Hand-over note after the visit to a community workshop that runs robotics classes

The workshop wants one small robot arm with four driven axes that travels along a rail on a bench. Students will use it for pick-and-place exercises, magnetic lifting and simple drawing. They want it in class this term. One unit this year, with no series planned.

What it has to do:
- Carry 150 g, tool included.
- Pick flat parts off the bench beside the rail, 250 mm from the arm's turning axis, with a magnet 20 mm high.
- Set them on trays 50 mm high, out to 300 mm from that axis.
- Swing through at least 150 degrees.
- Travel at least 350 mm along the rail, and cover that in 5 seconds.
- Keep the tool upright at every height.

What it has to fit:
- Their tools fix with two M3 screws 20 mm apart and have a keyed five-way plug at 2.54 mm pitch. The magnet takes 12 V and 0.3 A, the gripper 5 V and 0.7 A.
- 12 V desktop supply with a 5.5 x 2.5 mm plug, and no more than 65 W. A three-wire serial line comes from their computer.
- A bench 1 m long has to take the rail, everything fixed to it and its moving cables. The space that the arm sweeps is extra.
- It is carried between rooms, so under 2 kg.

Safety: one stop button, out of the arm's way. It cuts the motors, but a held part must not fall from the tool. Releasing the button must not start anything.

It works indoors in a dry classroom. Students should see how it moves, and be able to replace a broken part themselves.

Cost matters a great deal; this is a cheap product. The maker is a small digital fabrication workshop. There is no money for moulds or dies, and volunteers will assemble it with hand tools.

# The design

## What sizes the arm

The governing load is 150 g at full stretch. It loads the shoulder motor and tries to tip the carriage. The governing position is the bench itself: the arm stands on a carriage, so the tool has a long way down. With one unit and no moulds, every piece must come from sheet, bar, wire, a printer or a shop's shelf.

## Where the motors sit

| Choice | Option | Result |
|---|---|---|
| Arm | A servo in each joint | At 300 mm reach the payload asks 0.15 × 9.81 × 0.277 = 0.41 N m of the shoulder. Servos of 52 g at wrist and elbow add 0.12 and 0.07. That is 0.60 N m before any structure, against 0.54 rated. Loses. |
| Arm | Both servos on the shoulder axis, with rods | The shoulder lifts everything on a lever of 148 mm only. Chosen. |
| Carriage guide | Two 8 mm steel rods over 560 mm | They sag about 0.5 mm under 12 N and need end blocks. Lose. |
| Carriage guide | Runners on the bench, a rail that guides | The bench carries the weight. Chosen. |
| Rail drive | Toothed belt | No backlash, but it needs an idler and a tensioner. Loses. |
| Rail drive | Rack and pinion | The rack is cut from sheet; it costs 0.25 mm of backlash. Chosen. |

The base servo rides nose down in the turret, between side cheeks that are needed anyway. Under the deck it would need 36 mm of height of its own.

## Links that still touch the bench

The shoulder axis is 175 mm above the bench and 23 mm ahead of the turning axis. The main arm is 148 mm, the forearm 160 mm, and the tool point lies 32 mm ahead of the wrist. The main arm runs from 5 degrees below level to 115 above, the forearm from 80 below to 10 above. With a 20 mm magnet, the tool meets the bench from 231 to 286 mm out. A forearm shorter than 139 mm would not reach it at all.

The controller keeps 30 to 150 degrees between the two links, so that the loops don't fold flat under power. On a 50 mm tray that leaves about 335 mm of reach; the greatest reach, higher up, is 352 mm.

The elbow servo turns a 54 mm crank, and a rod carries that angle to an equal tail on the forearm. Two more parallelograms, joined by a triangle at the elbow, hold the wrist level without a motor. The rear levelling rod keeps a lever of at least 20 mm at both ends of the shoulder's range.

## What each axis needs and has

| Axis | Needs | Has |
|---|---|---|
| Rail | about 14 N of drag, an estimate | 20 N working; 0.4 N m / 12 mm = 33 N peak |
| Base | no lifting; payload inertia 0.15 × 0.352² = 0.019 kg m² | 0.54 N m rated, 1.08 stall |
| Shoulder | (0.15 + 0.09) kg × 9.81 × 0.148 = 0.35, about 0.40 N m with the main arm | the same |
| Elbow | (0.15 + 0.034) kg × 9.81 × 0.160 = 0.29, about 0.30 N m with the forearm | the same |

Base, shoulder and elbow have standard metal-geared servos. The pinion has 12 teeth of module 2, so one turn moves the carriage 75.4 mm, and 100 mm/s needs 80 rpm.

A thin 40 x 50 x 6 ball bearing carries the turret's weight and tilting moment, so the base servo's shaft only turns it.

## A rail that holds the carriage down

With the arm out sideways, the carriage would tip over its runner's outer edge, 49 mm from the axis. The payload asks 0.15 × 9.81 × 0.303 = 0.45 N m, and about 0.66 with the links. The robot's weight holds only about 0.5, so the rail must pull down.

The rail foot is half a dovetail, with a 45 degree ledge under the teeth. In each of two guide shoes a spring pushes a gib under that ledge: 0.9 N/mm × 6.5 mm = 5.8 N. The two add 11.6 N × 36 mm = 0.42 N m, which makes about 0.92. They also draw the shoes against the foot's plain right face, and the pinion's separating force pushes the same way.

Four steel posts carry the deck, so the stepper carries nothing.

## Screwed joints in plywood and plastic

Wood and HDPE yield under a tight screw. On the linkage's pivots and on the ties of main arm and wrist, turned shims and spacers have spigots through the plywood, so screws clamp metal on metal. The forearm's two ties clamp the plywood itself against plain spacers. At the deck, aluminium bushes take the post screws' preload past the HDPE; the base screws clamp it directly and need bushes too. Flanged ball bearings run in reamed seats and are bonded in, since wood keeps no press fit.

| Pieces | Material | Process and what it asks |
|---|---|---|
| Links, cheeks, turret plates, rings, rack, brackets | plywood, 4 and 6 mm | laser; flat outlines, tabs and T-slots, with seats reamed or bored afterwards |
| Rail foot | beech | moulded strip, sawn and drilled |
| Runners, carriage plate, motor cap, deck | HDPE | routed; pockets from one face |
| Motor plate | acrylic, 6 mm | laser |
| Guide shoes, pinion, stop box | PETG | filament printed; melted-in inserts in shoes and pinion |
| Hub foot and hub cap; gibs | acetal | turned; laser |
| Shims, spacers, bushes; stub axle | aluminium; brass | turned |
| Gib springs | spring steel | coiled |
| Controller | FR4 | circuit board |

Servos, stepper, bearings, horns, posts, cable chain, stop and start buttons, start relay and sockets are bought. Two rear bars on the turret stay empty.

## Power, stop and cables

Only one tool is plugged in at a time. At most, the servos' converter takes 4.2 A, the stepper 0.5, the tool 0.32, the logic 0.1 and the start relay's coil 0.03: 5.15 × 12 = 62 W. The stop button cuts the stepper driver and the servos' 6 V converter. The tool's supply stays live, so the magnet keeps its part. The converter needs a fresh command after a stop. Only software sees to that, so the motors' switched 12 V line also runs through a self-holding relay on the controller. A stop drops it, and only the start button on the stop box pulls it in again. That button gets its current through the stop button, so it does nothing while the stop is pressed.

Supply, stop, start and host wires run through a cable chain to a box at the rail's far end. The rear bars' sweep passes 39 mm from it. Servo and tool leads cross the base axis in one slack loop, and the tool lead runs between the link plates.

## Building and repairing it

1. Glue the rack to the foot, slide on both shoes, then fit carriage, rail drive and deck.
2. Build the turntable round the base servo and screw it to the deck. Fit the controller.
3. Fit the far cheek with its servo, the levelling rods and the main arm's far plate.
4. Stack near plate, forearm and wrist on their own screws, so no spacer is loose, and push this into the far plate.
5. Close the turret with the near cheek and crank, then plug in the leads.

The near cheek comes off again for access to the linkage. A broken link is recut from its outline; its bearings and shims are bonded in afresh.

## Check against the brief

| Target | Verdict |
|---|---|
| 150 g | met: 0.40 N m of 0.54 at the shoulder, the worst axis |
| Bench pick at 250 mm | met beside the rail: 231 to 286 mm |
| 50 mm trays at 300 mm | met: about 335 mm |
| Swing 150 degrees | 180 by the joint; the servo's own travel must be measured, and another fitted if it falls short |
| Travel 350 mm in 5 s | 400 mm of travel; 350 mm takes 3.5 s at 100 mm/s; speed to be tested |
| Tool upright | met by geometry; sag to be tested |
| Tool screws and plug | met: holes 20 mm apart, five ways at 2.54 mm, 0.5 A at 12 V and 1 A at 5 V, with the limits below |
| 12 V, 65 W, serial line | plug and line met; 5.15 × 12 = 62 W with the start relay's coil is an estimate, so the peak must be measured, and the servos' current limited if it is over |
| 1 m of bench | met: about 875 mm, with the chain's loop at full travel |
| Under 2 kg | met by estimate: 1.5 kg of pieces and about 0.15 kg of chain and wires, 1.65 kg together |
| Stop button | met for place, motors and tool supply, but the arm sinks; no restart on release is met: the start relay stays open until its own button is pressed |
| Repair by students | to be tested: a new link needs its seats reamed and its bearings bonded in |
| Low cost | not costed; parts and work must be priced before ordering |
| In class this term | not shown: build dates must be planned, jam test included |
| Simple drawing | not shown: the band is 55 mm wide, and play at the pen must be worked out and tested |
| Movement in view | met: links and rods run uncovered |

Limits that stay open:
- There are no brakes, so without power the arm sinks with its load. Brakes or springs must be added, unless the workshop, not yet asked, agrees to it.
- The bench band is only 55 mm wide, and parts cannot be picked where the rail or chain lies.
- The tool face sits 3 mm up between wrist plates 16 mm apart. A wider tool needs a packing piece. The socket sits 7.7 mm above the front hole, and must move if that screw can't be fitted.
- At its lowest, the main arm clears the base servo by about 0.4 mm. Tolerances can use that up, so its underside must be trimmed.
- The gibs resist 11.6 N × 46 mm = 0.53 N m of yaw, about the base servo's rated torque. A harder swing twists the carriage until the gibs reach their stops, so the controller must limit its acceleration.
- The link-angle limit exists only in software. Beyond it the loops can fold flat, also when the unpowered arm sinks: a hard stop must be added.
- Seven wood screws hold the rail to the bench, so each room's bench must be drilled. The workshop must allow that, or clamps be designed.

A jammed servo is not sensed. With all three stalled, the converter may overheat; to be tested. A stall draws 2.5 A and would never open a 3 A fuse, so each servo has a slow fuse of 1 A. Such a fuse carries 1.5 times its rating for an hour, and opens within two minutes at 2.1 times. Rated torque takes about 2.5 × 0.54 / 1.08 = 1.25 A, which it carries; a lasting stall blows it, and a jam then costs a fuse. Whether it blows before the servo or the converter is hurt is to be tested.

That test holds up the arm's release: no student should work at it before a jam has been tried on each servo, and on all three at once.

design.py (build123d, millimetres) builds the pieces and their assembly, and ends with product, the parts list, where each made piece names the folder of its shop programs. Its other words: bodies: what moves as one, the first standing still; joins: how the copies of a body hold; joints: a tree, each at 0 in the pose drawn; stops: copies that meet at the end of a range; loops: pins that close a linkage; couples: gears, screws, belts and cables; followers: pushed along until they touch; springs: their two ends; cables: drawn only; order: each copy with the way it comes from, and how far; show: about six seconds of the product at work; stands: false if it is held, hung or bolted down; mounted: what a wall, door or bench holds; yearly: how many are made in a year; spec: the ratings, loads, sizes and flows of such a product; drives: what moves each axis; tools: tool points with their payload. Part 1 of 3:

FILE: design.py
"""A laser-cut plywood linkage arm with three servos, on a carriage that a stepper drives along a rack rail."""
from math import acos, atan2, cos, degrees, hypot, pi, radians, sin, tan

from build123d import *


# ---- Sheets and holes
PLY, THICK_PLY = 4, 6  # measure the sheets before cutting: slots, spacers and the hub follow these
M3_HOLE, M4_HOLE, M3_CORE, M4_CORE = 3.2, 4.2, 2.5, 3.3
TAB_PLAY = 0.2
SEAT_PLAY = 0.03  # for the epoxy that holds a bearing's outer ring, since wood keeps no press fit
NUTS = {3: (5.5, 2.4, 4), 4: (7, 3.2, 5)}  # across flats, height, height with a nylon ring
PAN_HEADS = {2: (4, 1.6), 3: (5.6, 2.4), 4: (8, 3.1)}
PIVOT_BEARING, PIN_BEARING, BASE_BEARING = (4, 9, 4), (3, 10, 4), (40, 50, 6)  # F684, F623 and 6708
PIVOT_FLANGE, PIN_FLANGE, FLANGE_WIDTH, FLANGE_PLAY, SEAT_LEAD = 10.3, 11.5, 1, 0.2, 0.3  # the flanges lie flush in their links
M3_BUSH, M4_BUSH, BUSH_PLAY = 5, 6, 0.1  # holes for the metal spigots that take a screw's preload past wood and plastic
WASHER, WIDE_WASHER = (7, M3_HOLE, 0.5), (9, M3_HOLE, 0.8)

YAW, MAIN_ANGLE, FORE_ANGLE = 6, 62.5, -62
CRANK_ANGLE = FORE_ANGLE + 180

# ---- Rail: a rack on a waxed foot that is half a dovetail
TRAVEL = 400
RAIL_START, RAIL_LENGTH = -90, 580
RAIL_X, FOOT_WIDTH, FOOT_HEIGHT, RACK_BACK = 19.5, 9, 12, 26
MODULE, PINION_TEETH, PINION_SHIFT, PRESSURE_ANGLE, BACKLASH = 2, 12, 0.35, 20, 0.25
PINION_R, TOOTH_PITCH = MODULE * PINION_TEETH / 2, pi * MODULE
RACK_LINE = PINION_R + PINION_SHIFT * MODULE
RACK_TIP, RACK_ROOT = RACK_LINE - MODULE, RACK_LINE + 1.25 * MODULE
RACK_GAPS = range(-2, 67)
FOOT_LEFT, FOOT_RIGHT, RAIL_END = RAIL_X - FOOT_WIDTH / 2, RAIL_X + FOOT_WIDTH / 2, RAIL_START + RAIL_LENGTH
LEDGE, LEDGE_TOP = FOOT_LEFT - RACK_TIP, FOOT_HEIGHT - 1.5  # it runs under the teeth, and its underside slopes at 45 degrees
FOOT_SECTION = [(FOOT_LEFT, 0), (FOOT_RIGHT, 0), (FOOT_RIGHT, FOOT_HEIGHT), (RACK_TIP, FOOT_HEIGHT), (RACK_TIP, LEDGE_TOP), (FOOT_LEFT, LEDGE_TOP - LEDGE)]
RAIL_TOP = FOOT_HEIGHT + THICK_PLY
BENCH_HOLES = [(tooth + 0.5) * TOOTH_PITCH for tooth in (-5, 15, 35, 55, 76)]  # for 3 mm countersunk wood screws
STOP_LENGTH, STOP_WIDTH, STOP_SCREW_Y, STOP_PILOT, STOP_HOLE = 24, 14, 7.5, 1.8, 2.7
BENCH_COUNTERSINK, STOP_COUNTERSINK = 6, 5
MAGNET_SIDE = 6  # its poles lie along the rail, as the reed does, which closes some 7 before the far stop

# ---- Carriage
RUNNER_LENGTH, RUNNER_WIDTH, RUNNER_HEIGHT, RUNNER_X = 156, 18, 28, 40
RUNNER_SCREW_OFFSET, RUNNER_SCREW_Y, RUNNER_THREAD = 4.5, (-68, -41, 41, 68), 12
RUNNER_WINDOW, RUNNER_WINDOWS = (12, 5.4), [(-54.5, 17), (0, 72), (54.5, 17)]  # width and corner, places and lengths of the slots that lighten it
CARRIAGE_WIDTH, CARRIAGE_THICK = 106, 6
CARRIAGE_LENGTH = 160
CARRIAGE_WINDOW, HEAD_HOLE = (39, 3.5), 6.2  # room for the pinion and for the screws under the motor plate
CARRIAGE_CORNER, CAP_CORNER, COUNTERSINK = 1.5, 3, 6.7
CARRIAGE_TOP = RUNNER_HEIGHT + CARRIAGE_THICK
MOTOR_PLATE = (61, 92, 6)
MOTOR_Z = CARRIAGE_TOP + MOTOR_PLATE[2]
SHOE_X, SHOE_Y, SHOE_THICK, SHOE_PLAY, SHOE_SOLE, SHOE_HEEL = 23, 40, 14, 0.8, 2, -15  # guide shoes
GIB_LENGTH, GIB_HEIGHT, GIB_WIDTH, GIB_PLAY = 9, 6, 8, 0.4
GIB_BACK, GIB_Z = FOOT_LEFT - SHOE_PLAY - GIB_LENGTH, LEDGE_TOP - GIB_HEIGHT / 2
SPRING_D, SPRING_WIRE, SPRING_COILS, SPRING_FREE, SPRING_FITTED = 4.6, 0.5, 10, 18, 11.5
GIB_SCREW, GIB_INSERT, SPRING_BORE = (6, 8), (7, 6, 8), 5
STOP_Y = (-SHOE_Y - (SHOE_THICK + STOP_LENGTH) / 2, TRAVEL + SHOE_Y + (SHOE_THICK + STOP_LENGTH) / 2)
MOTOR_SIDE, MOTOR_LENGTH, MOTOR_HOLES, MOTOR_PILOT = 42.3, 40, 31, 22  # NEMA 17
FRONT_BELL, REAR_BELL, MOTOR_THREAD, SHAFT_D, SHAFT_FLAT, SHAFT_LENGTH = 10, 9, 5, 5, 4.5, 24
PINION_Z, PINION_FACE, PINION_HUB_D, PINION_HEIGHT, SET_SCREW_Z = 12.8, 7, 16, 18, 12
POST_X, POST_Y, POST_D = 26, (-10, 20), 4.5  # four posts carry the deck, and the motor carries nothing
CAP = (68, 78, 8)
CAP_Z = MOTOR_Z + MOTOR_LENGTH
CAP_SCREWS = [(22, -33), (-22, 33)]  # their tips stand out under the cap
DECK_SIDE, DECK_THICK, DECK_CORNER = 94, 10, 4
DECK_POCKET, POCKET_DEPTH = (63, 52, 4), 3.6  # takes the screw heads under the base plate
DECK_WINDOW, DECK_BUSH_FLANGE = (40, 44, 4), (9, 1)  # the window goes through deck and cap
DECK_BUSH_HOLE = 5.3  # the bushes are a push fit in the cap alone, and pass the deck with room for both hole patterns' scatter
CAP_RELIEF = WASHER[2] + DECK_BUSH_FLANGE[1]  # the same pocket under the cap seats the bushes, and clears the motor
DECK_SQUEEZE = 0.2  # the bushes are shorter than the two pocket floors, so that the washers clamp deck and cap before they seat
DECK_Z = CAP_Z + CAP[2]
DECK_TOP = DECK_Z + DECK_THICK
POCKET_FLOOR = DECK_TOP - POCKET_DEPTH

# ---- Controller behind the motor
BOARD_SIZE, BOARD_Y, BOARD_THICK, BOARD_CORNER = (100, 52), 54, 1.6, 2
BOARD_HOLES = [(x, y) for y in (0, 22) for x in (-45, 45)]
BOARD_RISE, COVER_RISE, STUD = 12, 40, 6
BOARD_Z = CARRIAGE_TOP + BOARD_RISE
COVER_SIZE, COVER_Y = (100, 31, PLY), 65
COVER_Z = BOARD_Z + BOARD_THICK + COVER_RISE
COVER_TOP = COVER_Z + COVER_SIZE[2]
LEAD_CLIP, LOOM_CLIP = (7, 8.5), (6, 8)  # P-clips: bore, and reach from the screw
CLIP_WIDTH, CLIP_BAND, CLIP_FOOT = 8, 0.5, 1
SOCKETS = {  # keyed pin headers: place on the board, angle, ways, pitch
    "base": (14.5, 21, 0, 3, 2.54), "shoulder": (14.5, 13.5, 0, 3, 2.54), "elbow": (14.5, 6, 0, 3, 2.54),
    "home": (45, 11, 90, 3, 2.54), "spare": (-45, 11, 90, 3, 2.54), "host": (-21, 21, 0, 3, 2.54), "stepper": (-45, -11.4, 90, 4, 2.54),
    "stop": (-20, 7, 90, 4, 3.96), "supply": (-33, 19.5, 0, 3, 3.96), "tool": (-8.5, 21, 0, 5, 2.54)}
SOCKET_BASE, PIN_TOP, PLUG_HEIGHT, POWER_PIN_HOLE = 3.3, 10.5, 12.7, 1.8
RELAY_SIZE, RELAY_AT, RELAY_PIN_HOLE = (29, 12.7, 15.7), (25, -15), 1.3  # the start relay's place is on the board
RELAY_PINS = [(x, y) for x in (-12.5, 2.5, 7.5, 12.5) for y in (-3.75, 3.75)]
SENSOR_SIZE, SENSOR_HOLES = (14, 23, 6), 14
SENSOR_AT = (RAIL_X, STOP_Y[1] - TRAVEL)

# ---- Cable chain, and the stop box at the rail's far end, outside all that the arm and the rear bars sweep
CHAIN_X, CHAIN_INSIDE, CHAIN_WIDTH, CHAIN_HEIGHT, CHAIN_MOUTH, CHAIN_TONGUE = -6, 10, 15, 14, 22, (24, 10, 2)
CHAIN_ENDS = [(CHAIN_X, 104, CARRIAGE_TOP + THICK_PLY), (CHAIN_X, 530, PLY)]  # on the carriage and on the end plate
CHAIN_R = (CHAIN_ENDS[0][2] - CHAIN_ENDS[1][2]) / 2
BRACKET_SCREWS, BRACKET_WIDTH = [(CHAIN_X, 60), (CHAIN_X, 74)], 12
BOX_AT, BOX_SIZE, BOX_WALL, BOX_TOP, BOX_CORNER = (-100, 590), (50, 42, 44), 1.6, 2.4, 3
BOX_BOSSES, BOX_BOSS_D, BOX_PILOT, BOX_NOTCH = [(-21, -4), (21, -4)], 7, 2.6, (12, 6.4, 8.6)  # notch: place, width, height
BUTTON_D, BUTTON_Y, BUTTON_DEPTH = 16, -8, 28
START_AT, START_DEPTH = (14, 11.5), 18  # the start button hangs above the host socket, and sets the box's height
INLET_D, INLET_X, INLET_Z, INLET_DEPTH, INLET_PINS = 12, 14, 14, 14, 2.5
END_PLATE_HOLES = [(8, 505), (-58, 563)]  # for 3 mm countersunk wood screws

# ---- Base and turntable
BASE_R, LOBE_XY, LOBE_R, BASE_SLOT = 48, 39, 5.5, (26, 47, 4.5)  # slot: from and to radius, width
BASE_TOP = DECK_TOP + THICK_PLY
HUB_D, HUB_BOSS_D, HUB_LIP, HUB_SCREW_R, HUB_SQUEEZE = 43, 21, 1.6, 15.5, 0.2
HUB_SPIGOT, HUB_PLAY, HUB_EDGE = 39.98, 0.1, 0.4
RING_R, RING_BORE, RING_Z = 37, 47.4, 109
RING_SCREWS = [(x, y) for x in (-28, 28) for y in (-15.5, 15.5)]
BEARING_Z = RING_Z + PLY
FLOOR_Z, FLOOR_R = BEARING_Z + 2 * THICK_PLY, 44
FLOOR_TOP = FLOOR_Z + THICK_PLY

# ---- Standard-size servo, from its flange's seat along its shaft, and its 25-tooth disc horn
SERVO_LENGTH, SERVO_WIDTH, SERVO_OFFSET, SERVO_BELOW, SERVO_ABOVE = 40.4, 20, 10, 29, 7
FLANGE_LENGTH, FLANGE_THICK, SERVO_WINDOW = 54, 2.5, (41, 20.5)
SERVO_HOLES = [(x - SERVO_OFFSET, y) for x in (-24.25, 24.25) for y in (-5, 5)]
CASE_SCREWS = [(x - SERVO_OFFSET, y) for x in (-17.2, 17.2) for y in (-7.2, 7.2)]
CASE_SCREW_SINK, SERVO_LEAD = 1.6, 25
SPLINE_D, SPLINE_TEETH, SPLINE_FROM, SPLINE_TO = 5.9, 25, 10.5, 14
HORN_D, HORN_THICK, HORN_FACE, HORN_SCREW_R, HORN_CENTRE_HOLE = 20, 2.5, 16, 7, 6.2
SERVO_TILT = 30

# ---- Turret: points are (forward, up) from the base axis on the floor
SHOULDER = (23, 175)
CHEEK_IN = 32
CHEEK_OUT = CHEEK_IN + PLY
CHEEK_CROWN, TONGUE_WIDTH, TONGUE_DEPTH, TONGUE_SCREW_X = 21.5, 42, 9.5, 16
BRACE_SCREW = (22, 150)
BAR_AT, BAR_SCREW_PITCH, BAR_LENGTH, BAR_WIDTH = (-33.5, 160), 9, 103.5, 12
BAR_SLOT, BAR_SLOT_X = (13, 3), (-72, -34.5)
BRACE_TAB, BRACE_TAB_X = 5, BRACE_SCREW[0] - 7.5  # into the far cheek
T_SLOT_WIDTH, T_SLOT_DEPTH, T_NUT_DEPTH, T_NUT_POCKET = 4.3, 13, 4, (7.2, 3.4)

# ---- Linkage
MAIN, FORE, TAIL = 148, 160, 54
REAR_PIN, FRONT_PIN = (-34, 25), (36, 24)  # the short sides of the two levelling parallelograms
# Angles above level. The tool comes down to the bench, and at either end the rear rod stays 29 degrees from its dead centre, on a lever of 20.
MAIN_RANGE, FORE_RANGE = (-5, 115), (-80, 10)
EYE_R, HUB_R, HUB_DISC_D, ROD_BOW = 8.5, 13.5, 24, 10
MAIN_TIES = [(40, -3.5), (95, -3.5)]
FORE_TIES = [(32, 7), (134, 4)]
WRIST_TIP, TOOL_AT, TOOL_HOLES = (55, -2), (32, -3.5), 20
TOOL_TAB, TOOL_TAB_PITCH, TOOL_PLATE_LENGTH = 9, 19, 36
MAIN_CLIPS, FORE_CLIPS, ARM_CLIP = [(26, 3), (108, 3)], [(50, 2), (112, 2)], (3, 1, 0.8)  # on the tool lead: bore, pad, band
TOOL_SOCKET_AT, TOOL_SOCKET = (29, 10), (7.6, 15, 14)  # between the wrist plates, open to the front
COUPLING = (8.5, 24, 4)  # joins a servo's lead to its extension
SHIM, SPACER_D, TIE_D, CRANK_FOOT_D, CHEEK_FOOT_D, SPACER_FOOT = 1, 7, 9, 16, 12, 2
FORE_IN = PLY / 2 + SHIM  # the plates' inner and outer faces, from the arm's middle plane
FORE_OUT = FORE_IN + PLY
MAIN_IN = FORE_OUT + SHIM
MAIN_OUT = MAIN_IN + PLY
TRIANGLE_IN = MAIN_OUT + SHIM
ROD_IN = TRIANGLE_IN + PLY + SHIM
ROD_OUT = ROD_IN + PLY
HORN_Y = CHEEK_OUT - HORN_FACE
CRANK_SPACER, CHEEK_SPACER = HORN_Y - PLY - PLY / 2, CHEEK_IN - ROD_OUT
STUB_THREAD, STUB_RELIEF, STUB_COLLAR, STUB_JOURNAL = 6, (2.3, 1.2), (6, 7.7), (3.97, 4.8)
STUB_HOLE, STUB_HOLE_Z, STUB_EDGE = 2, 5.8, 0.4

UP = (Align.CENTER, Align.CENTER, Align.MIN)
DOWN = (Align.CENTER, Align.CENTER, Align.MAX)


def along(point, length, angle, across=0):
    a = radians(angle)
    return point[0] + length * cos(a) - across * sin(a), point[1] + length * sin(a) + across * cos(a)


def plus(a, b):
    return a[0] + b[0], a[1] + b[1]


def square(x, y):
    return [(i * x, j * y) for i in (-1, 1) for j in (-1, 1)]


def cross(radius):
    return [(radius, 0), (0, radius), (-radius, 0), (0, -radius)]


ELBOW = along(SHOULDER, MAIN, MAIN_ANGLE)
WRIST = along(ELBOW, FORE, FORE_ANGLE)
CRANK_PIN, TAIL_PIN = along(SHOULDER, TAIL, CRANK_ANGLE), along(ELBOW, TAIL, CRANK_ANGLE)
CHEEK_PIN, TRIANGLE_REAR = plus(SHOULDER, REAR_PIN), plus(ELBOW, REAR_PIN)
TRIANGLE_FRONT, WRIST_TOP = plus(ELBOW, FRONT_PIN), plus(WRIST, FRONT_PIN)
BAR_SCREWS = [BAR_AT, plus(BAR_AT, (0, -BAR_SCREW_PITCH))]
CHEEK_SCREWS = [(-TONGUE_SCREW_X, FLOOR_Z + THICK_PLY / 2), (TONGUE_SCREW_X, FLOOR_Z + THICK_PLY / 2), BRACE_SCREW]
MOTOR_SCREWS, POSTS = square(MOTOR_HOLES / 2, MOTOR_HOLES / 2), [(x, y) for y in POST_Y for x in (-POST_X, POST_X)]
SHOE_SCREWS = [(x, y) for y in (-SHOE_Y, SHOE_Y) for x in (-SHOE_X, SHOE_X)]
RUNNER_SCREWS = [(x + RUNNER_SCREW_OFFSET, y) for x in (-RUNNER_X, RUNNER_X) for y in RUNNER_SCREW_Y]
STOP_SCREWS = [(RAIL_X, y + side * STOP_SCREW_Y) for y in STOP_Y for side in (-1, 1)]
STANDOFFS = [plus(hole, (0, BOARD_Y)) for hole in BOARD_HOLES]
SENSOR_SCREWS = [plus(SENSOR_AT, (3.5, side * SENSOR_HOLES / 2)) for side in (-1, 1)]
CHAIN_SCREWS = [[(x + side * LOOM_CLIP[1], y) for side in (1, -1)] for x, y, _ in CHAIN_ENDS]
BOX_SCREWS = [plus(BOX_AT, boss) for boss in BOX_BOSSES]
BASE_SEAT = BASE_BEARING[1] + SEAT_PLAY
PIVOT_SEAT, PIN_SEAT = ((bearing[1] + SEAT_PLAY, flange + FLANGE_PLAY) for bearing, flange in ((PIVOT_BEARING, PIVOT_FLANGE), (PIN_BEARING, PIN_FLANGE)))


def wrapped(*circles):
    """The face that a belt encloses when it runs anticlockwise round circles (x, y, r); a negative r is a hollow."""
    runs = []
    for (x0, y0, r0), (x1, y1, r1) in zip(circles, circles[1:] + circles[:1]):
        out = degrees(atan2(y1 - y0, x1 - x0) - acos((r0 - r1) / hypot(x1 - x0, y1 - y0)))
        runs.append((along((x0, y0), r0, out), along((x1, y1), r1, out), out))
    edges = []
    for (x, y, r), (_, arrives, first), (leaves, end, last) in zip(circles, runs[-1:] + runs, runs):
        sweep = (last - first) % 360 if r > 0 else -((first - last) % 360)
        edges += [Edge.make_three_point_arc(arrives, along((x, y), r, first + sweep / 2), leaves), Edge.make_line(leaves, end)]
    return Face(Wire(edges))


def holes(points, d):
    with Locations(*points):
        Circle(d / 2, mode=Mode.SUBTRACT)


def countersunk(points, z, d=COUNTERSINK, up=True):
    """Holes for M3 or 3 mm countersunk screws, from the face at z."""
    with Locations(*[Location((x, y, z), (0 if up else 180, 0, 0)) for x, y in points]):
        CounterSinkHole(M3_HOLE / 2, d / 2, counter_sink_angle=90)


def bearing_seats(points, seat):
    """Reamed seats in a link, each with a recess for the bearing's flange and a lead-in below it."""
    bore, recess = seat
    with Locations(*[(x, y, PLY) for x, y in points]):
        CounterBoreHole(bore / 2, recess / 2, FLANGE_WIDTH)
    with Locations(*[(x, y, PLY - FLANGE_WIDTH) for x, y in points]):
        Cone(bore / 2, bore / 2 + SEAT_LEAD, SEAT_LEAD, align=DOWN, mode=Mode.SUBTRACT)


def servo_window():
    with Locations((-SERVO_OFFSET, 0)):
        Rectangle(*SERVO_WINDOW, mode=Mode.SUBTRACT)
    holes(SERVO_HOLES, M3_HOLE)


def t_slots(xs):
    """Slots for M4 screws and captive nuts, in from both cheeks."""
    for side in (-1, 1):
        with Locations(*[(x, side * CHEEK_IN) for x in xs]):
            Rectangle(T_SLOT_WIDTH, 2 * T_SLOT_DEPTH, mode=Mode.SUBTRACT)
            with Locations((0, -side * (T_NUT_DEPTH + T_NUT_POCKET[1] / 2))):
                Rectangle(*T_NUT_POCKET, mode=Mode.SUBTRACT)


# ================================================================ Rail
def make_rail_foot():
    with BuildPart() as foot:
        with BuildSketch(Plane.XZ.offset(-RAIL_END)):
            Polygon(*FOOT_SECTION, align=None)
        extrude(amount=RAIL_LENGTH)
        with Locations(*[(RAIL_X, y, FOOT_HEIGHT) for y in BENCH_HOLES]):
            Hole(M3_HOLE / 2)
        with Locations(*[(x, y, FOOT_HEIGHT) for x, y in STOP_SCREWS]):
            Hole(STOP_PILOT / 2)
    return foot.part


def make_rack():
    half = lambda x: (TOOTH_PITCH / 2 + BACKLASH) / 2 + (RACK_LINE - x) * tan(radians(PRESSURE_ANGLE))
    with BuildPart() as rack:
        with BuildSketch():
            with Locations((RACK_TIP, RAIL_START)):
                Rectangle(RACK_BACK - RACK_TIP, RAIL_LENGTH, align=Align.MIN)
            with Locations(*[(0, gap * TOOTH_PITCH) for gap in RACK_GAPS]):
                Polygon((RACK_TIP, -half(RACK_TIP)), (RACK_ROOT, -half(RACK_ROOT)), (RACK_ROOT, half(RACK_ROOT)),
                        (RACK_TIP, half(RACK_TIP)), align=None, mode=Mode.SUBTRACT)
            holes(STOP_SCREWS, STOP_PILOT)
        extrude(amount=THICK_PLY)
        countersunk([(RAIL_X, y) for y in BENCH_HOLES], THICK_PLY, BENCH_COUNTERSINK)
    return rack.part


def make_rail_stop():
    with BuildPart() as stop:
        with BuildSketch():
            RectangleRounded(STOP_WIDTH, STOP_LENGTH, 2)
            Rectangle(MAGNET_SIDE + TAB_PLAY, MAGNET_SIDE + TAB_PLAY, mode=Mode.SUBTRACT)
        extrude(amount=THICK_PLY)
        with Locations((0, -STOP_SCREW_Y, THICK_PLY), (0, STOP_SCREW_Y, THICK_PLY)):
            CounterSinkHole(STOP_HOLE / 2, STOP_COUNTERSINK / 2, counter_sink_angle=90)
    return stop.part


def make_end_plate():
    """Forks round the rail's far end, and carries the chain's fixed end and the stop box."""
    anchor = CHAIN_ENDS[1][:2]
    with BuildPart() as plate:
        with BuildSketch():
            add(wrapped((RAIL_X, RAIL_END - 10, 10.5), (*anchor, 14)))
            add(wrapped((*anchor, 8), (*BOX_AT, 8)))
            with Locations(BOX_AT):
                RectangleRounded(BOX_SIZE[0] + 2, BOX_SIZE[1], BOX_CORNER)
            with Locations((RAIL_X, RAIL_END)):
                Rectangle(FOOT_WIDTH + TAB_PLAY, 30, align=(Align.CENTER, Align.MAX), mode=Mode.SUBTRACT)
        extrude(amount=PLY)
        countersunk(END_PLATE_HOLES, PLY, BENCH_COUNTERSINK)
        countersunk(BOX_SCREWS, 0, BENCH_COUNTERSINK, up=False)
        countersunk(CHAIN_SCREWS[1], 0, up=False)
    return plate.part


def make_stop_box():
    """The stop and start buttons stand on its top, and the sockets for supply and host in its back."""
    width, depth, height = BOX_SIZE
    with BuildPart() as box:
        with BuildSketch():
            RectangleRounded(width, depth, BOX_CORNER)
        extrude(amount=height)
        chamfer(box.edges().group_by(Axis.Z)[-1], 0.5)
        with BuildSketch():
            RectangleRounded(width - 2 * BOX_WALL, depth - 2 * BOX_WALL, BOX_CORNER - BOX_WALL)
            holes(BOX_BOSSES, BOX_BOSS_D)
        extrude(amount=height - BOX_TOP, mode=Mode.SUBTRACT)
        with Locations(*BOX_BOSSES):
            Cylinder(BOX_PILOT / 2, 12, align=UP, mode=Mode.SUBTRACT)
        with Locations((0, BUTTON_Y, height)):
            Hole(BUTTON_D / 2 + 0.15)  # panel hole for a 16 mm button
        with Locations((*START_AT, height)):
            Hole(INLET_D / 2 + 0.15)  # panel hole for a 12 mm button
        with BuildSketch(Plane.XZ.offset(-depth / 2)), Locations((-INLET_X, INLET_Z), (INLET_X, INLET_Z)):
            Circle(INLET_D / 2 + 0.15)  # panel holes for M12 sockets
        extrude(amount=BOX_WALL, mode=Mode.SUBTRACT)
        with BuildSketch(Plane.XZ.offset(depth / 2)), Locations((BOX_NOTCH[0], 0)):
            SlotOverall(2 * BOX_NOTCH[2], BOX_NOTCH[1], rotation=90)
        extrude(amount=-BOX_WALL, mode=Mode.SUBTRACT)
    return box.part


# ================================================================ Carriage
def make_runner():
    with BuildPart() as runner:
        with BuildSketch():
            Rectangle(RUNNER_WIDTH, RUNNER_LENGTH)
            for y, length in RUNNER_WINDOWS:
                with Locations((0, y)):
                    RectangleRounded(RUNNER_WINDOW[0], length, RUNNER_WINDOW[1], mode=Mode.SUBTRACT)
        extrude(amount=RUNNER_HEIGHT)
        with Locations(*[(RUNNER_SCREW_OFFSET, y, RUNNER_HEIGHT) for y in RUNNER_SCREW_Y]):
            Hole(2, RUNNER_THREAD)
            Hole(M4_CORE / 2, RUNNER_THREAD + 3)
    return runner.part


def make_carriage_plate():
    with BuildPart() as plate:
        with BuildSketch():
            RectangleRounded(CARRIAGE_WIDTH, CARRIAGE_LENGTH, CARRIAGE_CORNER)
            RectangleRounded(CARRIAGE_WINDOW[0], *CARRIAGE_WINDOW, mode=Mode.SUBTRACT)
            holes(RUNNER_SCREWS + SHOE_SCREWS, M4_HOLE)
            holes(POSTS, HEAD_HOLE)
            holes(STANDOFFS + SENSOR_SCREWS + BRACKET_SCREWS, 3)  # tapped M3
        extrude(amount=CARRIAGE_THICK)
    return plate.part


def make_motor_plate():
    with BuildPart() as plate:
        with BuildSketch():
            RectangleRounded(*MOTOR_PLATE[:2], 3)
            holes([(0, 0)], MOTOR_PILOT + 0.2)  # NEMA 17 pilot and bolt square
            holes(MOTOR_SCREWS + POSTS, M3_HOLE)
            holes(SHOE_SCREWS, M4_HOLE)
        extrude(amount=MOTOR_PLATE[2])
    return plate.part


def make_motor_cap():
    with BuildPart() as cap:
        with BuildSketch():
            RectangleRounded(*CAP[:2], CAP_CORNER)
            RectangleRounded(*DECK_WINDOW, mode=Mode.SUBTRACT)
            holes(POSTS, M3_BUSH)
            holes(CAP_SCREWS, 3)  # tapped M3
        extrude(amount=CAP[2])
        with BuildSketch():
            RectangleRounded(*DECK_POCKET)
        extrude(amount=CAP_RELIEF, mode=Mode.SUBTRACT)
    return cap.part


def make_deck():
    with BuildPart() as deck:
        with BuildSketch():
            RectangleRounded(DECK_SIDE, DECK_SIDE, DECK_CORNER)
            RectangleRounded(*DECK_WINDOW, mode=Mode.SUBTRACT)
            holes(square(LOBE_XY, LOBE_XY), M4_HOLE)
            holes(POSTS, DECK_BUSH_HOLE)
        extrude(amount=DECK_THICK)
        with BuildSketch(Plane.XY.offset(DECK_THICK)):
            RectangleRounded(*DECK_POCKET)
        extrude(amount=-POCKET_DEPTH, mode=Mode.SUBTRACT)
        countersunk(CAP_SCREWS, DECK_THICK)
    return deck.part


def make_guide_shoe():
    """Wraps the rail, and touches it only on the foot's right face. Its gib presses under the ledge, and so draws it against that face and down."""
    left, right, roof = -SHOE_X - 5, RUNNER_X - RUNNER_WIDTH / 2 - 0.4, RAIL_TOP + SHOE_PLAY
    tips, neck, back, lip = RACK_TIP - SHOE_PLAY, FOOT_LEFT - SHOE_PLAY, RACK_BACK + SHOE_PLAY, FOOT_HEIGHT - SHOE_PLAY
    with BuildPart() as shoe:
        with BuildSketch(Plane.XZ) as side:
            Polygon((left, RUNNER_HEIGHT), (left, roof), (SHOE_HEEL, roof), (SHOE_HEEL, SHOE_SOLE), (right, SHOE_SOLE), (right, RUNNER_HEIGHT), align=None)
            fillet(side.vertices().filter_by_position(Axis.Y, 0, roof), 2)
            Polygon((neck, 0), (FOOT_RIGHT, 0), (FOOT_RIGHT, lip), (back, lip), (back, roof), (tips, roof), (tips, LEDGE_TOP), (neck, LEDGE_TOP - LEDGE),
                    align=None, mode=Mode.SUBTRACT)
            with Locations((-3, roof)):
                RectangleRounded(18, 11, 3, mode=Mode.SUBTRACT)
        extrude(amount=SHOE_THICK / 2, both=True)
        chamfer(shoe.edges().filter_by(Axis.Z).filter_by(lambda e: abs(e.center().X - FOOT_RIGHT) < 0.01), 0.8)
        with Locations((GIB_BACK - SHOE_PLAY, 0, LEDGE_TOP - GIB_HEIGHT)):  # the gib's pocket, whose end stops it under an overload
            Box(GIB_LENGTH + 2 * SHOE_PLAY, GIB_WIDTH + GIB_PLAY, GIB_HEIGHT + GIB_PLAY, align=(Align.MIN, Align.CENTER, Align.MIN), mode=Mode.SUBTRACT)
        with Locations(Location((SHOE_HEEL, 0, GIB_Z), (0, -90, 0))):
            Cylinder(SPRING_BORE / 2, GIB_BACK - SHOE_HEEL, align=DOWN, mode=Mode.SUBTRACT)
            Cylinder(GIB_SCREW[0] / 2 + 0.2, GIB_INSERT[2] + 3, align=DOWN, mode=Mode.SUBTRACT)
            Cylinder(GIB_INSERT[0] / 2, GIB_INSERT[2], align=DOWN, mode=Mode.SUBTRACT)  # the maker's hole for an M6 heat-set insert
        with Locations((-SHOE_X, 0, RUNNER_HEIGHT), (SHOE_X, 0, RUNNER_HEIGHT)):
            Hole(2.5, RUNNER_HEIGHT - roof + 0.1)  # the maker's hole for M4 heat-set inserts, whose knurl is larger
    return shoe.part


def make_gib():
    slope = LEDGE - SHOE_PLAY
    with BuildPart() as gib:
        with BuildSketch():
            Polygon((0, 0), (GIB_LENGTH, 0), (GIB_LENGTH, GIB_HEIGHT - slope), (GIB_LENGTH - slope, GIB_HEIGHT), (0, GIB_HEIGHT), align=None)
        extrude(amount=GIB_WIDTH)
    return gib.part


def make_gib_spring():
    return sleeve(SPRING_D, SPRING_D - 2 * SPRING_WIRE, SPRING_FITTED)


def make_chain_bracket():
    """Reaches out under the controller, and carries the chain's moving end."""
    with BuildPart() as bracket:
        with BuildSketch():
            add(wrapped((*BRACKET_SCREWS[0], BRACKET_WIDTH / 2), (*CHAIN_ENDS[0][:2], BRACKET_WIDTH / 2)))
            with Locations(CHAIN_ENDS[0][:2]):
                RectangleRounded(CHAIN_TONGUE[0] + 4, CHAIN_TONGUE[1] + 4, 4)
            holes(BRACKET_SCREWS, M3_HOLE)
        extrude(amount=THICK_PLY)
        countersunk(CHAIN_SCREWS[0], 0, up=False)
    return bracket.part


def make_pinion():
    base_r, involute = PINION_R * cos(radians(PRESSURE_ANGLE)), lambda a: tan(a) - a
    tip_r, root_r = PINION_R + MODULE * (1 + PINION_SHIFT), PINION_R - MODULE * (1.25 - PINION_SHIFT)
    at_base = (pi / 2 + 2 * PINION_SHIFT * tan(radians(PRESSURE_ANGLE))) / PINION_TEETH + involute(radians(PRESSURE_ANGLE))
    flank = [along((0, 0), r, -degrees(at_base - involute(acos(base_r / r)))) for r in (base_r + (tip_r - base_r) * (k / 5) ** 1.5 for k in range(6))]
    foot = along((0, 0), root_r - 0.5, -degrees(at_base))
    with BuildSketch() as tooth:
        with BuildLine():
            Line(foot, flank[0])
            Spline(*flank)
            ThreePointArc(flank[-1], (tip_r, 0), (flank[-1][0], -flank[-1][1]))
            Spline(*[(x, -y) for x, y in flank])
            Polyline((flank[0][0], -flank[0][1]), (foot[0], -foot[1]), foot)
        make_face()
    with BuildPart() as pinion:
        with BuildSketch():
            Circle(root_r)
            with PolarLocations(0, PINION_TEETH):
                add(tooth.sketch)
        extrude(amount=PINION_FACE)
        Cylinder(PINION_HUB_D / 2, PINION_HEIGHT, align=UP)
        with BuildSketch():  # the NEMA 17 shaft with its flat
            Circle(SHAFT_D / 2 + 0.1)
            with Locations((-(SHAFT_FLAT - SHAFT_D / 2 + 0.1), 0)):
                Rectangle(2, SHAFT_D, align=(Align.MAX, Align.CENTER), mode=Mode.SUBTRACT)
        extrude(amount=PINION_HEIGHT, mode=Mode.SUBTRACT)
        chamfer(pinion.faces().sort_by(Axis.Z)[-1].inner_wires()[0].edges(), 0.4)
        with Locations(Location((-PINION_HUB_D / 2, 0, SET_SCREW_Z), (0, -90, 0))):
            Cylinder(2, 4.6, align=DOWN, mode=Mode.SUBTRACT)  # the maker's hole for an M3 heat-set insert, whose knurl is larger
            Cylinder(M3_HOLE / 2, PINION_HUB_D / 2, align=DOWN, mode=Mode.SUBTRACT)
    return pinion.part


def make_controller():
    with BuildPart() as board:
        with BuildSketch():
            RectangleRounded(*BOARD_SIZE, BOARD_CORNER)
            holes(BOARD_HOLES, M3_HOLE)
            for x, y, angle, ways, pitch in (SOCKETS["stop"], SOCKETS["supply"]):
                holes([along((x, y), (way - (ways - 1) / 2) * pitch, angle) for way in range(ways)], POWER_PIN_HOLE)
            holes([plus(RELAY_AT, pin) for pin in RELAY_PINS], RELAY_PIN_HOLE)
        extrude(amount=BOARD_THICK)
    return board.part


def make_board_cover():
    with BuildPart() as cover:
        with BuildSketch():
            RectangleRounded(*COVER_SIZE[:2], 3)
            holes([(x, y - COVER_Y) for x, y in STANDOFFS], M3_HOLE)
        extrude(amount=COVER_SIZE[2])
    return cover.part


# ================================================================ Base and turntable
def make_base_plate():
    inner, outer, width = BASE_SLOT
    near, far = LOBE_XY - 2, LOBE_XY + 3
    quarter = [(0, 0, BASE_R), (52.5, 25, -10), (far, near, LOBE_R), (far, far, LOBE_R), (near, far, LOBE_R), (25, 52.5, -10)]
    with BuildPart() as plate:
        with BuildSketch():
            add(wrapped(*[(*along((0, 0), x, turn, y), r) for turn in (0, 90, 180, 270) for x, y, r in quarter]))
            with PolarLocations((inner + outer) / 2, 4, start_angle=45):
                Rectangle(outer - inner, width, mode=Mode.SUBTRACT)
            holes(square(LOBE_XY, LOBE_XY), M4_HOLE)
            holes(cross(HORN_SCREW_R) + cross(HUB_SCREW_R), M3_HOLE)
        extrude(amount=THICK_PLY)
    return plate.part


def make_hub_foot():
    """Carries the base bearing's inner ring on its rim and the base horn on its boss."""
    with BuildPart() as foot:
        Cylinder(HUB_D / 2, BEARING_Z - BASE_TOP, align=UP)
        Cylinder((HUB_BOSS_D - HUB_PLAY) / 2, FLOOR_TOP - HORN_FACE - BASE_TOP, align=UP)
        chamfer(foot.edges().filter_by(GeomType.CIRCLE).sort_by(Axis.Z)[-1], HUB_EDGE)
        with BuildSketch():
            Circle(HORN_CENTRE_HOLE / 2)
            with Locations(*cross(HORN_SCREW_R), *cross(HUB_SCREW_R)):
                Circle(M3_HOLE / 2)
        extrude(amount=FLOOR_TOP - BASE_TOP, mode=Mode.SUBTRACT)
    return foot.part


def make_hub_cap():
    """The spigot of the 6708 bearing, with the lip that holds the turret down."""
    spigot = BASE_BEARING[2] - HUB_SQUEEZE
    with BuildPart() as cap:
        Cylinder(HUB_SPIGOT / 2, spigot, align=UP)
        with Locations((0, 0, spigot)):
            Cylinder(HUB_D / 2, HUB_LIP, align=UP)
        Hole(HUB_BOSS_D / 2)
        chamfer(cap.edges().filter_by(GeomType.CIRCLE).group_by(Axis.Z)[0], HUB_EDGE)
        with Locations(*cross(HUB_SCREW_R)):
            Hole(1.5)  # tapped M3
    return cap.part


def make_lower_ring():
    with BuildPart() as ring:
        with BuildSketch():
            Circle(RING_R)
            holes([(0, 0)], RING_BORE)
            holes(RING_SCREWS, M3_HOLE)
        extrude(amount=PLY)
    return ring.part


def make_seat_ring():
    with BuildPart() as ring:
        with BuildSketch():
            Circle(RING_R)
            holes([(0, 0)], BASE_SEAT)  # 6708 bearing, bonded in and shut in by the rings above and below
            holes(RING_SCREWS, M3_HOLE)
        extrude(amount=THICK_PLY)
    return ring.part


def make_upper_ring():
    """Open at the front for the base servo's nose, and notched for the cheeks' nuts."""
    with BuildPart() as ring:
        with BuildSketch():
            Circle(RING_R)
            Rectangle(2 * RING_R, 2 * CHEEK_IN - 0.4, mode=Mode.INTERSECT)
            holes([(0, 0)], RING_BORE)
            Rectangle(RING_R, SERVO_WIDTH + 1, align=(Align.MIN, Align.CENTER), mode=Mode.SUBTRACT)
            with Locations(*square(TONGUE_SCREW_X, CHEEK_IN)):
                Rectangle(T_NUT_POCKET[0], 2 * (T_NUT_DEPTH + T_NUT_POCKET[1]), mode=Mode.SUBTRACT)
            holes(RING_SCREWS, M3_HOLE)
        extrude(amount=THICK_PLY)
    return ring.part


def make_turret_floor():
    with BuildPart() as floor:
        with BuildSketch():
            Circle(FLOOR_R)
            with Locations((0, -FLOOR_R), (0, FLOOR_R)):
                Rectangle(TONGUE_WIDTH + TAB_PLAY, 2 * (FLOOR_R - CHEEK_IN), mode=Mode.SUBTRACT)
            t_slots((-TONGUE_SCREW_X, TONGUE_SCREW_X))
            with Locations(Rot(0, 0, 180)):
                servo_window()
            holes(RING_SCREWS, M3_HOLE)
        extrude(amount=THICK_PLY)
    return floor.part


def make_turret_brace():
    """Ties the cheeks together, and forks round the base servo."""
    rear, side, front, nose = BRACE_SCREW[0] - 10, BRACE_SCREW[0] + 10, SERVO_OFFSET + SERVO_WINDOW[0] / 2 + 7, SERVO_WIDTH / 2 + 4
    with BuildPart() as brace:
        with BuildSketch() as top:
            Polygon((rear, -CHEEK_IN), (side, -CHEEK_IN), (front, -nose), (front, nose), (side, CHEEK_IN), (rear, CHEEK_IN), align=None)
            fillet(top.vertices().group_by(Axis.X)[-1], 10)
            with Locations((BRACE_TAB_X, CHEEK_IN)):
                Rectangle(BRACE_TAB, 2 * PLY - 1)
            chamfer(top.vertices().group_by(Axis.Y)[-1], 0.5)
            with Locations((SERVO_OFFSET, 0)):
                Rectangle(*SERVO_WINDOW, mode=Mode.SUBTRACT)
            t_slots(BRACE_SCREW[:1])
        extrude(amount=THICK_PLY)
    return brace.part


# ================================================================ Cheeks and bars
def cheek_sketch(*top):
    """A cheek with the given circles at its top rear; the rest is the same on both sides."""
    with BuildSketch() as cheek:
        add(wrapped(*top, (-30, 152, 10.5), (-22, FLOOR_TOP + 8, 8), (26.5, FLOOR_TOP + 2, 2), (*SHOULDER, CHEEK_CROWN)))
        with Locations((0, FLOOR_TOP + 2)):
            Rectangle(TONGUE_WIDTH, TONGUE_DEPTH + 2, align=(Align.CENTER, Align.MAX))
        fillet(cheek.vertices().group_by(Axis.Y)[0], 2)
        with Locations(Pos(*SHOULDER) * Rot(0, 0, SERVO_TILT)):
            servo_window()
        holes(CHEEK_SCREWS + BAR_SCREWS, M4_HOLE)
    return cheek.sketch


def make_near_cheek():
    outline = cheek_sketch((-33.5, 158, 7.5))
    with BuildPart() as cheek:
        extrude(outline, PLY)
    return cheek.part


def make_far_cheek():
    """It rises to the fixed pin of the rear levelling rod."""
    outline = cheek_sketch((*CHEEK_PIN, 6.5), (-33.5, 158, 7.5))
    with BuildPart() as cheek:
        with BuildSketch():
            add(outline)
            holes([CHEEK_PIN], M3_BUSH)
            with Locations((BRACE_TAB_X, BRACE_SCREW[1])):
                Rectangle(BRACE_TAB + TAB_PLAY, THICK_PLY + TAB_PLAY, mode=Mode.SUBTRACT)
        extrude(amount=PLY)
    return cheek.part


def make_rear_bar():
    r = BAR_WIDTH / 2
    with BuildPart() as bar:
        with BuildSketch():
            add(wrapped((-BAR_LENGTH, 0, r), (-23, -r - 16, -16), (1, -BAR_SCREW_PITCH - 1.5, 7), (2, 0, r)))
            with Locations(*[(x, 0) for x in BAR_SLOT_X]):
                Rectangle(*BAR_SLOT, mode=Mode.SUBTRACT)
            holes([(-BAR_LENGTH, 0), (0, 0), (0, -BAR_SCREW_PITCH)], M4_HOLE)
        extrude(amount=PLY)
    return bar.part


# ================================================================ Links: x runs from the first pivot to the second
def horn_holes():
    holes([(0, 0)], HORN_CENTRE_HOLE)
    holes(cross(HORN_SCREW_R), M3_HOLE)


def make_crank():
    with BuildPart() as crank:
        with BuildSketch():
            add(wrapped((0, 0, HUB_R), (TAIL, 0, EYE_R)))
            horn_holes()
            holes([(TAIL, 0)], M3_BUSH)
        extrude(amount=PLY)
    return crank.part


def make_hub_disc():
    with BuildPart() as disc:
        with BuildSketch():
            Circle(HUB_DISC_D / 2)
            horn_holes()
        extrude(amount=PLY)
    return disc.part


def main_sketch():
    """Its hub is no larger than the discs, so that the arm passes the base servo when it lies below level."""
    with BuildSketch() as plate:
        add(wrapped((0, 0, HUB_DISC_D / 2), (45, 131.5, 150), (MAIN, 0, 11.5), (85, 409.5, -400)))
        holes(MAIN_TIES + [(MAIN, 0)], M4_BUSH)
    return plate.sketch


def make_main_near_plate():
    outline = main_sketch()
    with BuildPart() as plate:
        extrude(outline, PLY)
        bearing_seats([(0, 0)], PIVOT_SEAT)  # F684 bearing on the stub axle
    return plate.part


def make_main_far_plate():
    outline = main_sketch()
    with BuildPart() as plate:
        with BuildSketch():
            add(outline)
            horn_holes()
        extrude(amount=PLY)
    return plate.part


def make_forearm_plate():
    with BuildPart() as plate:
        with BuildSketch():
            add(wrapped((-TAIL, 0, 6), (-32, -64.5, -60), (0, 2, 10), (85, -603.5, -600), (FORE, 0, 8), (70, -382.5, 400), (12, -41.5, 60)))
            holes([(-TAIL, 0)], M4_BUSH)
            holes(FORE_TIES[:1], M3_HOLE)
            holes(FORE_TIES[1:], M4_HOLE)
        extrude(amount=PLY)
        bearing_seats([(0, 0), (FORE, 0)], PIVOT_SEAT)
    return plate.part


def rod(length, outline):
    """A rod with an F623 bearing's seat at its origin and an F684's at its other end."""
    with BuildPart() as bar:
        with BuildSketch():
            add(outline)
        extrude(amount=PLY)
        bearing_seats([(0, 0)], PIN_SEAT)
        bearing_seats([(length, 0)], PIVOT_SEAT)
    return bar.part


def straight_outline(length, width, neck=17, blend=30):
    y = width / 2 + blend
    return wrapped((0, 0, EYE_R), (neck, -y, -blend), (length - neck, -y, -blend), (length, 0, EYE_R), (length - neck, y, -blend), (neck, y, -blend))


def make_drive_rod():
    return rod(MAIN, straight_outline(MAIN, 11))


def make_upper_rod():
    return rod(FORE, straight_outline(FORE, 10))


def make_rear_rod():
    """Bowed, so that it clears the elbow when the main arm leans back."""
    y = ROD_BOW - 25
    return rod(MAIN, wrapped((0, 0, EYE_R), (25, y, -20), (MAIN - 25, y, -20), (MAIN, 0, EYE_R), (MAIN - 22, y, 30), (22, y, 30)))


def make_triangle():
    with BuildPart() as triangle:
        with BuildSketch():
            add(wrapped((0, 0, EYE_R), (43, -25.5, -40), (*FRONT_PIN, 7.5), (8, 231, -200), (*REAR_PIN, 7.5), (-43, -23.5, -40)))
            add(wrapped((0, 16, 4), (18, 21, 3.5), (-16, 22.5, 4)), mode=Mode.SUBTRACT)
            holes([FRONT_PIN], M3_BUSH)
            holes([REAR_PIN], M4_BUSH)
        extrude(amount=PLY)
        bearing_seats([(0, 0)], PIVOT_SEAT)
    return triangle.part


def make_wrist_plate():
    with BuildPart() as plate:
        with BuildSketch():
            add(wrapped((0, 0, EYE_R), (*WRIST_TIP, 6.5), (53.5, 14, -9), (*FRONT_PIN, EYE_R), (11, 24.5, -16)))
            holes([(0, 0), FRONT_PIN, WRIST_TIP], M4_BUSH)
            with Locations(TOOL_AT), GridLocations(TOOL_TAB_PITCH, 0, 2, 1):
                Rectangle(TOOL_TAB + TAB_PLAY, PLY + TAB_PLAY, mode=Mode.SUBTRACT)
        extrude(amount=PLY)
    return plate.part


def make_tool_plate():
    with BuildPart() as plate:
        with BuildSketch() as top:
            Rectangle(TOOL_PLATE_LENGTH, 2 * MAIN_IN)
            with GridLocations(TOOL_TAB_PITCH, 0, 2, 1):
                Rectangle(TOOL_TAB, 2 * MAIN_OUT - 1)
            chamfer(top.vertices().filter_by(lambda v: abs(v.Y) > MAIN_IN + 1), 0.5)
            holes([(-TOOL_HOLES / 2, 0), (TOOL_HOLES / 2, 0)], M3_HOLE)  # the face that magnet, pen holder and gripper share
        extrude(amount=PLY)
    return plate.part


# ================================================================ Turned pieces of the pivots and posts
# Their spigots go right through the plywood or HDPE, so that each screw clamps metal on metal. Steps are (diameter, length), from z = 0.
SPACER_EDGE = 0.3
M3_SPIGOT, M4_SPIGOT = (M3_BUSH - BUSH_PLAY, PLY), (M4_BUSH - BUSH_PLAY, PLY)
PIVOT_SHIM_STEPS, PIN_SHIM_STEPS = [(SPACER_D, SHIM), M4_SPIGOT], [(SPACER_D, SHIM), M3_SPIGOT]
ELBOW_SHIM_STEPS = [(SPACER_D, SHIM), (M4_SPIGOT[0], PLY / 2)]  # two meet in the main arm's far plate
SHORT_SPACER_STEPS, LONG_SPACER_STEPS = [(SPACER_D, 2 * FORE_IN)], [M4_SPIGOT, (TIE_D, 2 * MAIN_IN), M4_SPIGOT]
CRANK_SPACER_STEPS = [M3_SPIGOT, (CRANK_FOOT_D, SPACER_FOOT), (SPACER_D, CRANK_SPACER - SPACER_FOOT)]  # the wide foot takes the overhung pin's moment
CHEEK_SPACER_STEPS = [M3_SPIGOT, (CHEEK_FOOT_D, SPACER_FOOT), (SPACER_D, CHEEK_SPACER - SPACER_FOOT)]
DECK_BUSH_STEPS = [DECK_BUSH_FLANGE, (M3_BUSH, POCKET_FLOOR - CAP_Z - CAP_RELIEF - DECK_SQUEEZE)]


def spacer(bore, steps):
    with BuildPart() as tube:
        z = 0
        for d, length in steps:
            with Locations((0, 0, z)):
                Cylinder(d / 2, length, align=UP)
            z += length
        rims = tube.edges().filter_by(GeomType.CIRCLE).sort_by(Axis.Z)
        chamfer([rims[0], rims[-1]], SPACER_EDGE)
        Hole(bore / 2)
    return tube.part


def make_pivot_shim():
    return spacer(M4_HOLE, PIVOT_SHIM_STEPS)


def make_elbow_shim():
    return spacer(M4_HOLE, ELBOW_SHIM_STEPS)


def make_short_spacer():
    return spacer(M4_HOLE, SHORT_SPACER_STEPS)


def make_long_spacer():
    return spacer(M4_HOLE, LONG_SPACER_STEPS)


def make_pin_shim():
    return spacer(M3_HOLE, PIN_SHIM_STEPS)


def make_crank_spacer():
    return spacer(M3_HOLE, CRANK_SPACER_STEPS)


def make_cheek_spacer():
    return spacer(M3_HOLE, CHEEK_SPACER_STEPS)


def make_deck_bush():
    return spacer(M3_HOLE, DECK_BUSH_STEPS)


def make_stub_axle():
    """It is the elbow horn's centre screw, and the journal for the main arm's near plate; a tommy bar tightens it."""
    with BuildPart() as stub:
        Cylinder(STUB_COLLAR[0] / 2, STUB_COLLAR[1], align=UP)
        Cylinder(STUB_JOURNAL[0] / 2, STUB_COLLAR[1] + STUB_JOURNAL[1], align=UP)
        Cylinder(STUB_RELIEF[0] / 2, STUB_RELIEF[1], align=DOWN)
        with Locations((0, 0, -STUB_RELIEF[1])):
            Cylinder(1.5, STUB_THREAD - STUB_RELIEF[1], align=DOWN)
        rims = stub.edges().filter_by(GeomType.CIRCLE).sort_by(Axis.Z)
        chamfer([rims[0], rims[-1]], STUB_EDGE)
        with Locations(Location((0, 0, STUB_HOLE_Z), (0, 90, 0))):
            Hole(STUB_HOLE / 2)
    return stub.part


# ================================================================ Bought units
def stepper_slice(start, end, corner, bore):
    with BuildPart() as part:
        with BuildSketch(Plane.XY.offset(start)) as top:
            Rectangle(MOTOR_SIDE, MOTOR_SIDE)
            chamfer(top.vertices(), corner)
            holes([(0, 0)], bore)
        extrude(amount=end - start)
    return part.part


def make_stepper_front_bell():
    bell = stepper_slice(0, FRONT_BELL, 4, SHAFT_D + 0.06)
    with BuildPart() as part:
        add(bell)
        Cylinder(MOTOR_PILOT / 2, 2, align=DOWN)
        Hole(SHAFT_D / 2 + 0.03)
        with Locations(*MOTOR_SCREWS):
            Cylinder(1.5, MOTOR_THREAD, align=UP, mode=Mode.SUBTRACT)
    return part.part


def make_stepper_stator():
    return stepper_slice(FRONT_BELL, MOTOR_LENGTH - REAR_BELL, 6, 26)

def make_stepper_rear_bell():
    """With the sunk heads of the motor's own tie screws, which stay shut."""
    bell = stepper_slice(MOTOR_LENGTH - REAR_BELL, MOTOR_LENGTH, 4, SHAFT_D + 0.06)
    with BuildPart() as part:
        add(bell)
        with Locations(*[(x, y, MOTOR_LENGTH - 3) for x, y in MOTOR_SCREWS]):
            Cylinder(3, 3, align=UP, mode=Mode.SUBTRACT)
            Cylinder(PAN_HEADS[3][0] / 2, PAN_HEADS[3][1], align=UP)
    return part.part


def make_stepper_rotor():
    with BuildPart() as rotor:
        with Locations((0, 0, -SHAFT_LENGTH)):
            Cylinder(SHAFT_D / 2, SHAFT_LENGTH + MOTOR_LENGTH - 2, align=UP)
        chamfer(rotor.edges().sort_by(Axis.Z)[0], 0.3)
        with Locations((SHAFT_D / 2 - SHAFT_FLAT, 0, -SHAFT_LENGTH)):
            Box(1, SHAFT_D, 18, align=(Align.MAX, Align.CENTER, Align.MIN), mode=Mode.SUBTRACT)
        with Locations((0, 0, FRONT_BELL + 0.1)):
            Cylinder(12.8, MOTOR_LENGTH - FRONT_BELL - REAR_BELL - 0.2, align=UP)
    return rotor.part


def spline_points():
    return [along((0, 0), SPLINE_D / 2 - 0.3 * (k % 2), 180 * k / SPLINE_TEETH) for k in range(2 * SPLINE_TEETH)]


def make_servo_case():
    with BuildPart() as case:
        with BuildSketch(Plane.XY.offset(-SERVO_BELOW)), Locations((-SERVO_OFFSET, 0)):
            RectangleRounded(SERVO_LENGTH, SERVO_WIDTH, 1.5)
        extrude(amount=SERVO_BELOW + SERVO_ABOVE)
        ends = case.faces().sort_by(Axis.Z)
        chamfer(ends[0].edges() + ends[-1].edges(), 0.5)
        for seam in (-24, -5.5):  # where the three parts of the case meet
            with BuildSketch(Plane.XY.offset(seam)), Locations((-SERVO_OFFSET, 0)):
                Rectangle(FLANGE_LENGTH, 2 * SERVO_WIDTH)
                RectangleRounded(SERVO_LENGTH - 0.5, SERVO_WIDTH - 0.5, 1.3, mode=Mode.SUBTRACT)
            extrude(amount=0.3, mode=Mode.SUBTRACT)
        with BuildSketch():
            with Locations((-SERVO_OFFSET, 0)):
                RectangleRounded(FLANGE_LENGTH, SERVO_WIDTH - 1, 1.5)
            holes(SERVO_HOLES, 4)
            with Locations(*[(x + (2 if x > 0 else -2), y) for x, y in SERVO_HOLES]):
                Rectangle(4, 2, mode=Mode.SUBTRACT)
        extrude(amount=-FLANGE_THICK)
        with Locations((0, 0, SERVO_ABOVE - 1)):
            Cylinder(9.4, 2.5, align=UP)
            Cylinder(6.5, 4, align=UP)
        with Locations((-13, 0, SERVO_ABOVE)):
            Cylinder(4.5, 1, align=UP)
        with Locations((SERVO_LENGTH / 2 - SERVO_OFFSET, 0, -SERVO_LEAD)):
            Box(2, 6, 3.5)  # the lead's grommet
        with Locations((0, 0, 1)):  # the output shaft's bearing
            Cylinder(3.03, 10, align=UP, mode=Mode.SUBTRACT)
            Cylinder(8, 3.1, align=UP, mode=Mode.SUBTRACT)
        with Locations(*[(x, y, -SERVO_BELOW) for x, y in CASE_SCREWS]):
            Cylinder(2.1, CASE_SCREW_SINK, align=UP, mode=Mode.SUBTRACT)
            Cylinder(1, 24, align=UP, mode=Mode.SUBTRACT)
    return case.part


def make_servo_output():
    with BuildPart() as shaft:
        with Locations((0, 0, 1.05)):
            Cylinder(7.5, 3, align=UP)
            Cylinder(3, SPLINE_FROM - 1.25, align=UP)
        with BuildSketch(Plane.XY.offset(SPLINE_TO)):
            Polygon(*spline_points(), align=None)
        extrude(amount=SPLINE_FROM - SPLINE_TO - 1)
        with Locations((0, 0, SPLINE_TO)):
            Hole(1.5, 6)
    return shaft.part


def make_servo_horn():
    with BuildPart() as horn:
        with Locations((0, 0, HORN_FACE)):
            Cylinder(HORN_D / 2, HORN_THICK, align=DOWN)
            Cylinder(4.5, HORN_FACE - SPLINE_FROM, align=DOWN)
            Hole(M3_HOLE / 2)
            with Locations(*cross(HORN_SCREW_R)):
                Hole(1.5)
        with BuildSketch(Plane.XY.offset(SPLINE_TO)):
            Polygon(*spline_points(), align=None)
        extrude(amount=SPLINE_FROM - SPLINE_TO, mode=Mode.SUBTRACT)
    return horn.part


def bearing_rings(bore, outside, width, flange=0):
    """The inner ring, and the outer ring with balls, shields and flange."""
    race = 0.16 * (outside - bore)
    with BuildPart() as inner:
        Cylinder(bore / 2 + race, width, align=UP)
        Hole(bore / 2)
    with BuildPart() as outer:
        Cylinder(outside / 2, width, align=UP)
        chamfer(outer.edges().filter_by(GeomType.CIRCLE), 0.15)
        if flange:
            with Locations((0, 0, width)):
                Cylinder(flange / 2, FLANGE_WIDTH, align=DOWN)
        Hole(bore / 2 + race + 0.05)
        with Locations((0, 0, 0), (0, 0, width)):
            Cylinder(outside / 2 - 0.8 * race, 0.6, mode=Mode.SUBTRACT)
    return inner.part, outer.part


def make_home_magnet():
    with BuildPart() as magnet:
        Box(MAGNET_SIDE, MAGNET_SIDE, MAGNET_SIDE, align=UP)
        fillet(magnet.edges(), 0.3)
    return magnet.part


def p_clip(bore, reach):
    """Its screw is at the origin, and its loop lies along y."""
    middle = bore / 2 + CLIP_BAND
    with BuildPart() as clip:
        with BuildSketch(Plane.XZ):
            with Locations((3.5, 0)):
                Rectangle(reach + 3.5, CLIP_FOOT, align=(Align.MAX, Align.MIN))
            with Locations((-reach, middle)):
                Circle(middle)
                Circle(bore / 2, mode=Mode.SUBTRACT)
        extrude(amount=CLIP_WIDTH / 2, both=True)
        Hole(M3_HOLE / 2)
    return clip.part


def make_arm_clip():
    """A self-adhesive pad with a hook that lies along x."""
    bore, pad, band = ARM_CLIP
    with BuildPart() as clip:
        Box(10, 8, pad, align=UP)
        with BuildSketch(Plane.YZ), Locations((0, pad + bore / 2)):
            Circle(bore / 2 + band)
            Circle(bore / 2, mode=Mode.SUBTRACT)
            Rectangle(bore, 0.8, align=(Align.MIN, Align.CENTER), mode=Mode.SUBTRACT)
        extrude(amount=2.5, both=True)
    return clip.part


def make_chain_end():
    """The chain's end link: its two screws lie on x, and the chain leaves along y."""
    with BuildPart() as link:
        with BuildSketch():
            RectangleRounded(*CHAIN_TONGUE[:2], 2)
            Rectangle(CHAIN_WIDTH, CHAIN_MOUTH, align=(Align.CENTER, Align.MIN))
            holes([(-LOOM_CLIP[1], 0), (LOOM_CLIP[1], 0)], M3_HOLE)
        extrude(amount=CHAIN_TONGUE[2])
        with BuildSketch(Plane.XZ.offset(-CHAIN_MOUTH)), Locations((0, CHAIN_HEIGHT / 2)):
            Rectangle(CHAIN_WIDTH, CHAIN_HEIGHT)
            Rectangle(CHAIN_INSIDE, CHAIN_INSIDE, mode=Mode.SUBTRACT)
        extrude(amount=CHAIN_HEIGHT)
    return link.part


def make_lead_coupling():
    """The servo's own plug, latched in the socket of its extension lead; it lies along y."""
    width, length, thick = COUPLING
    with BuildPart() as coupling:
        Box(width - 0.8, length, thick - 1.4, align=(Align.CENTER, Align.MIN, Align.CENTER))
        with Locations((0, length / 4)):
            Box(width, length / 2, thick, align=(Align.CENTER, Align.MIN, Align.CENTER))
        with Locations((0, 0), (0, length)), GridLocations(2.54, 0, 3, 1):
            Box(1.8, 3, 1.8, mode=Mode.SUBTRACT)
    return coupling.part
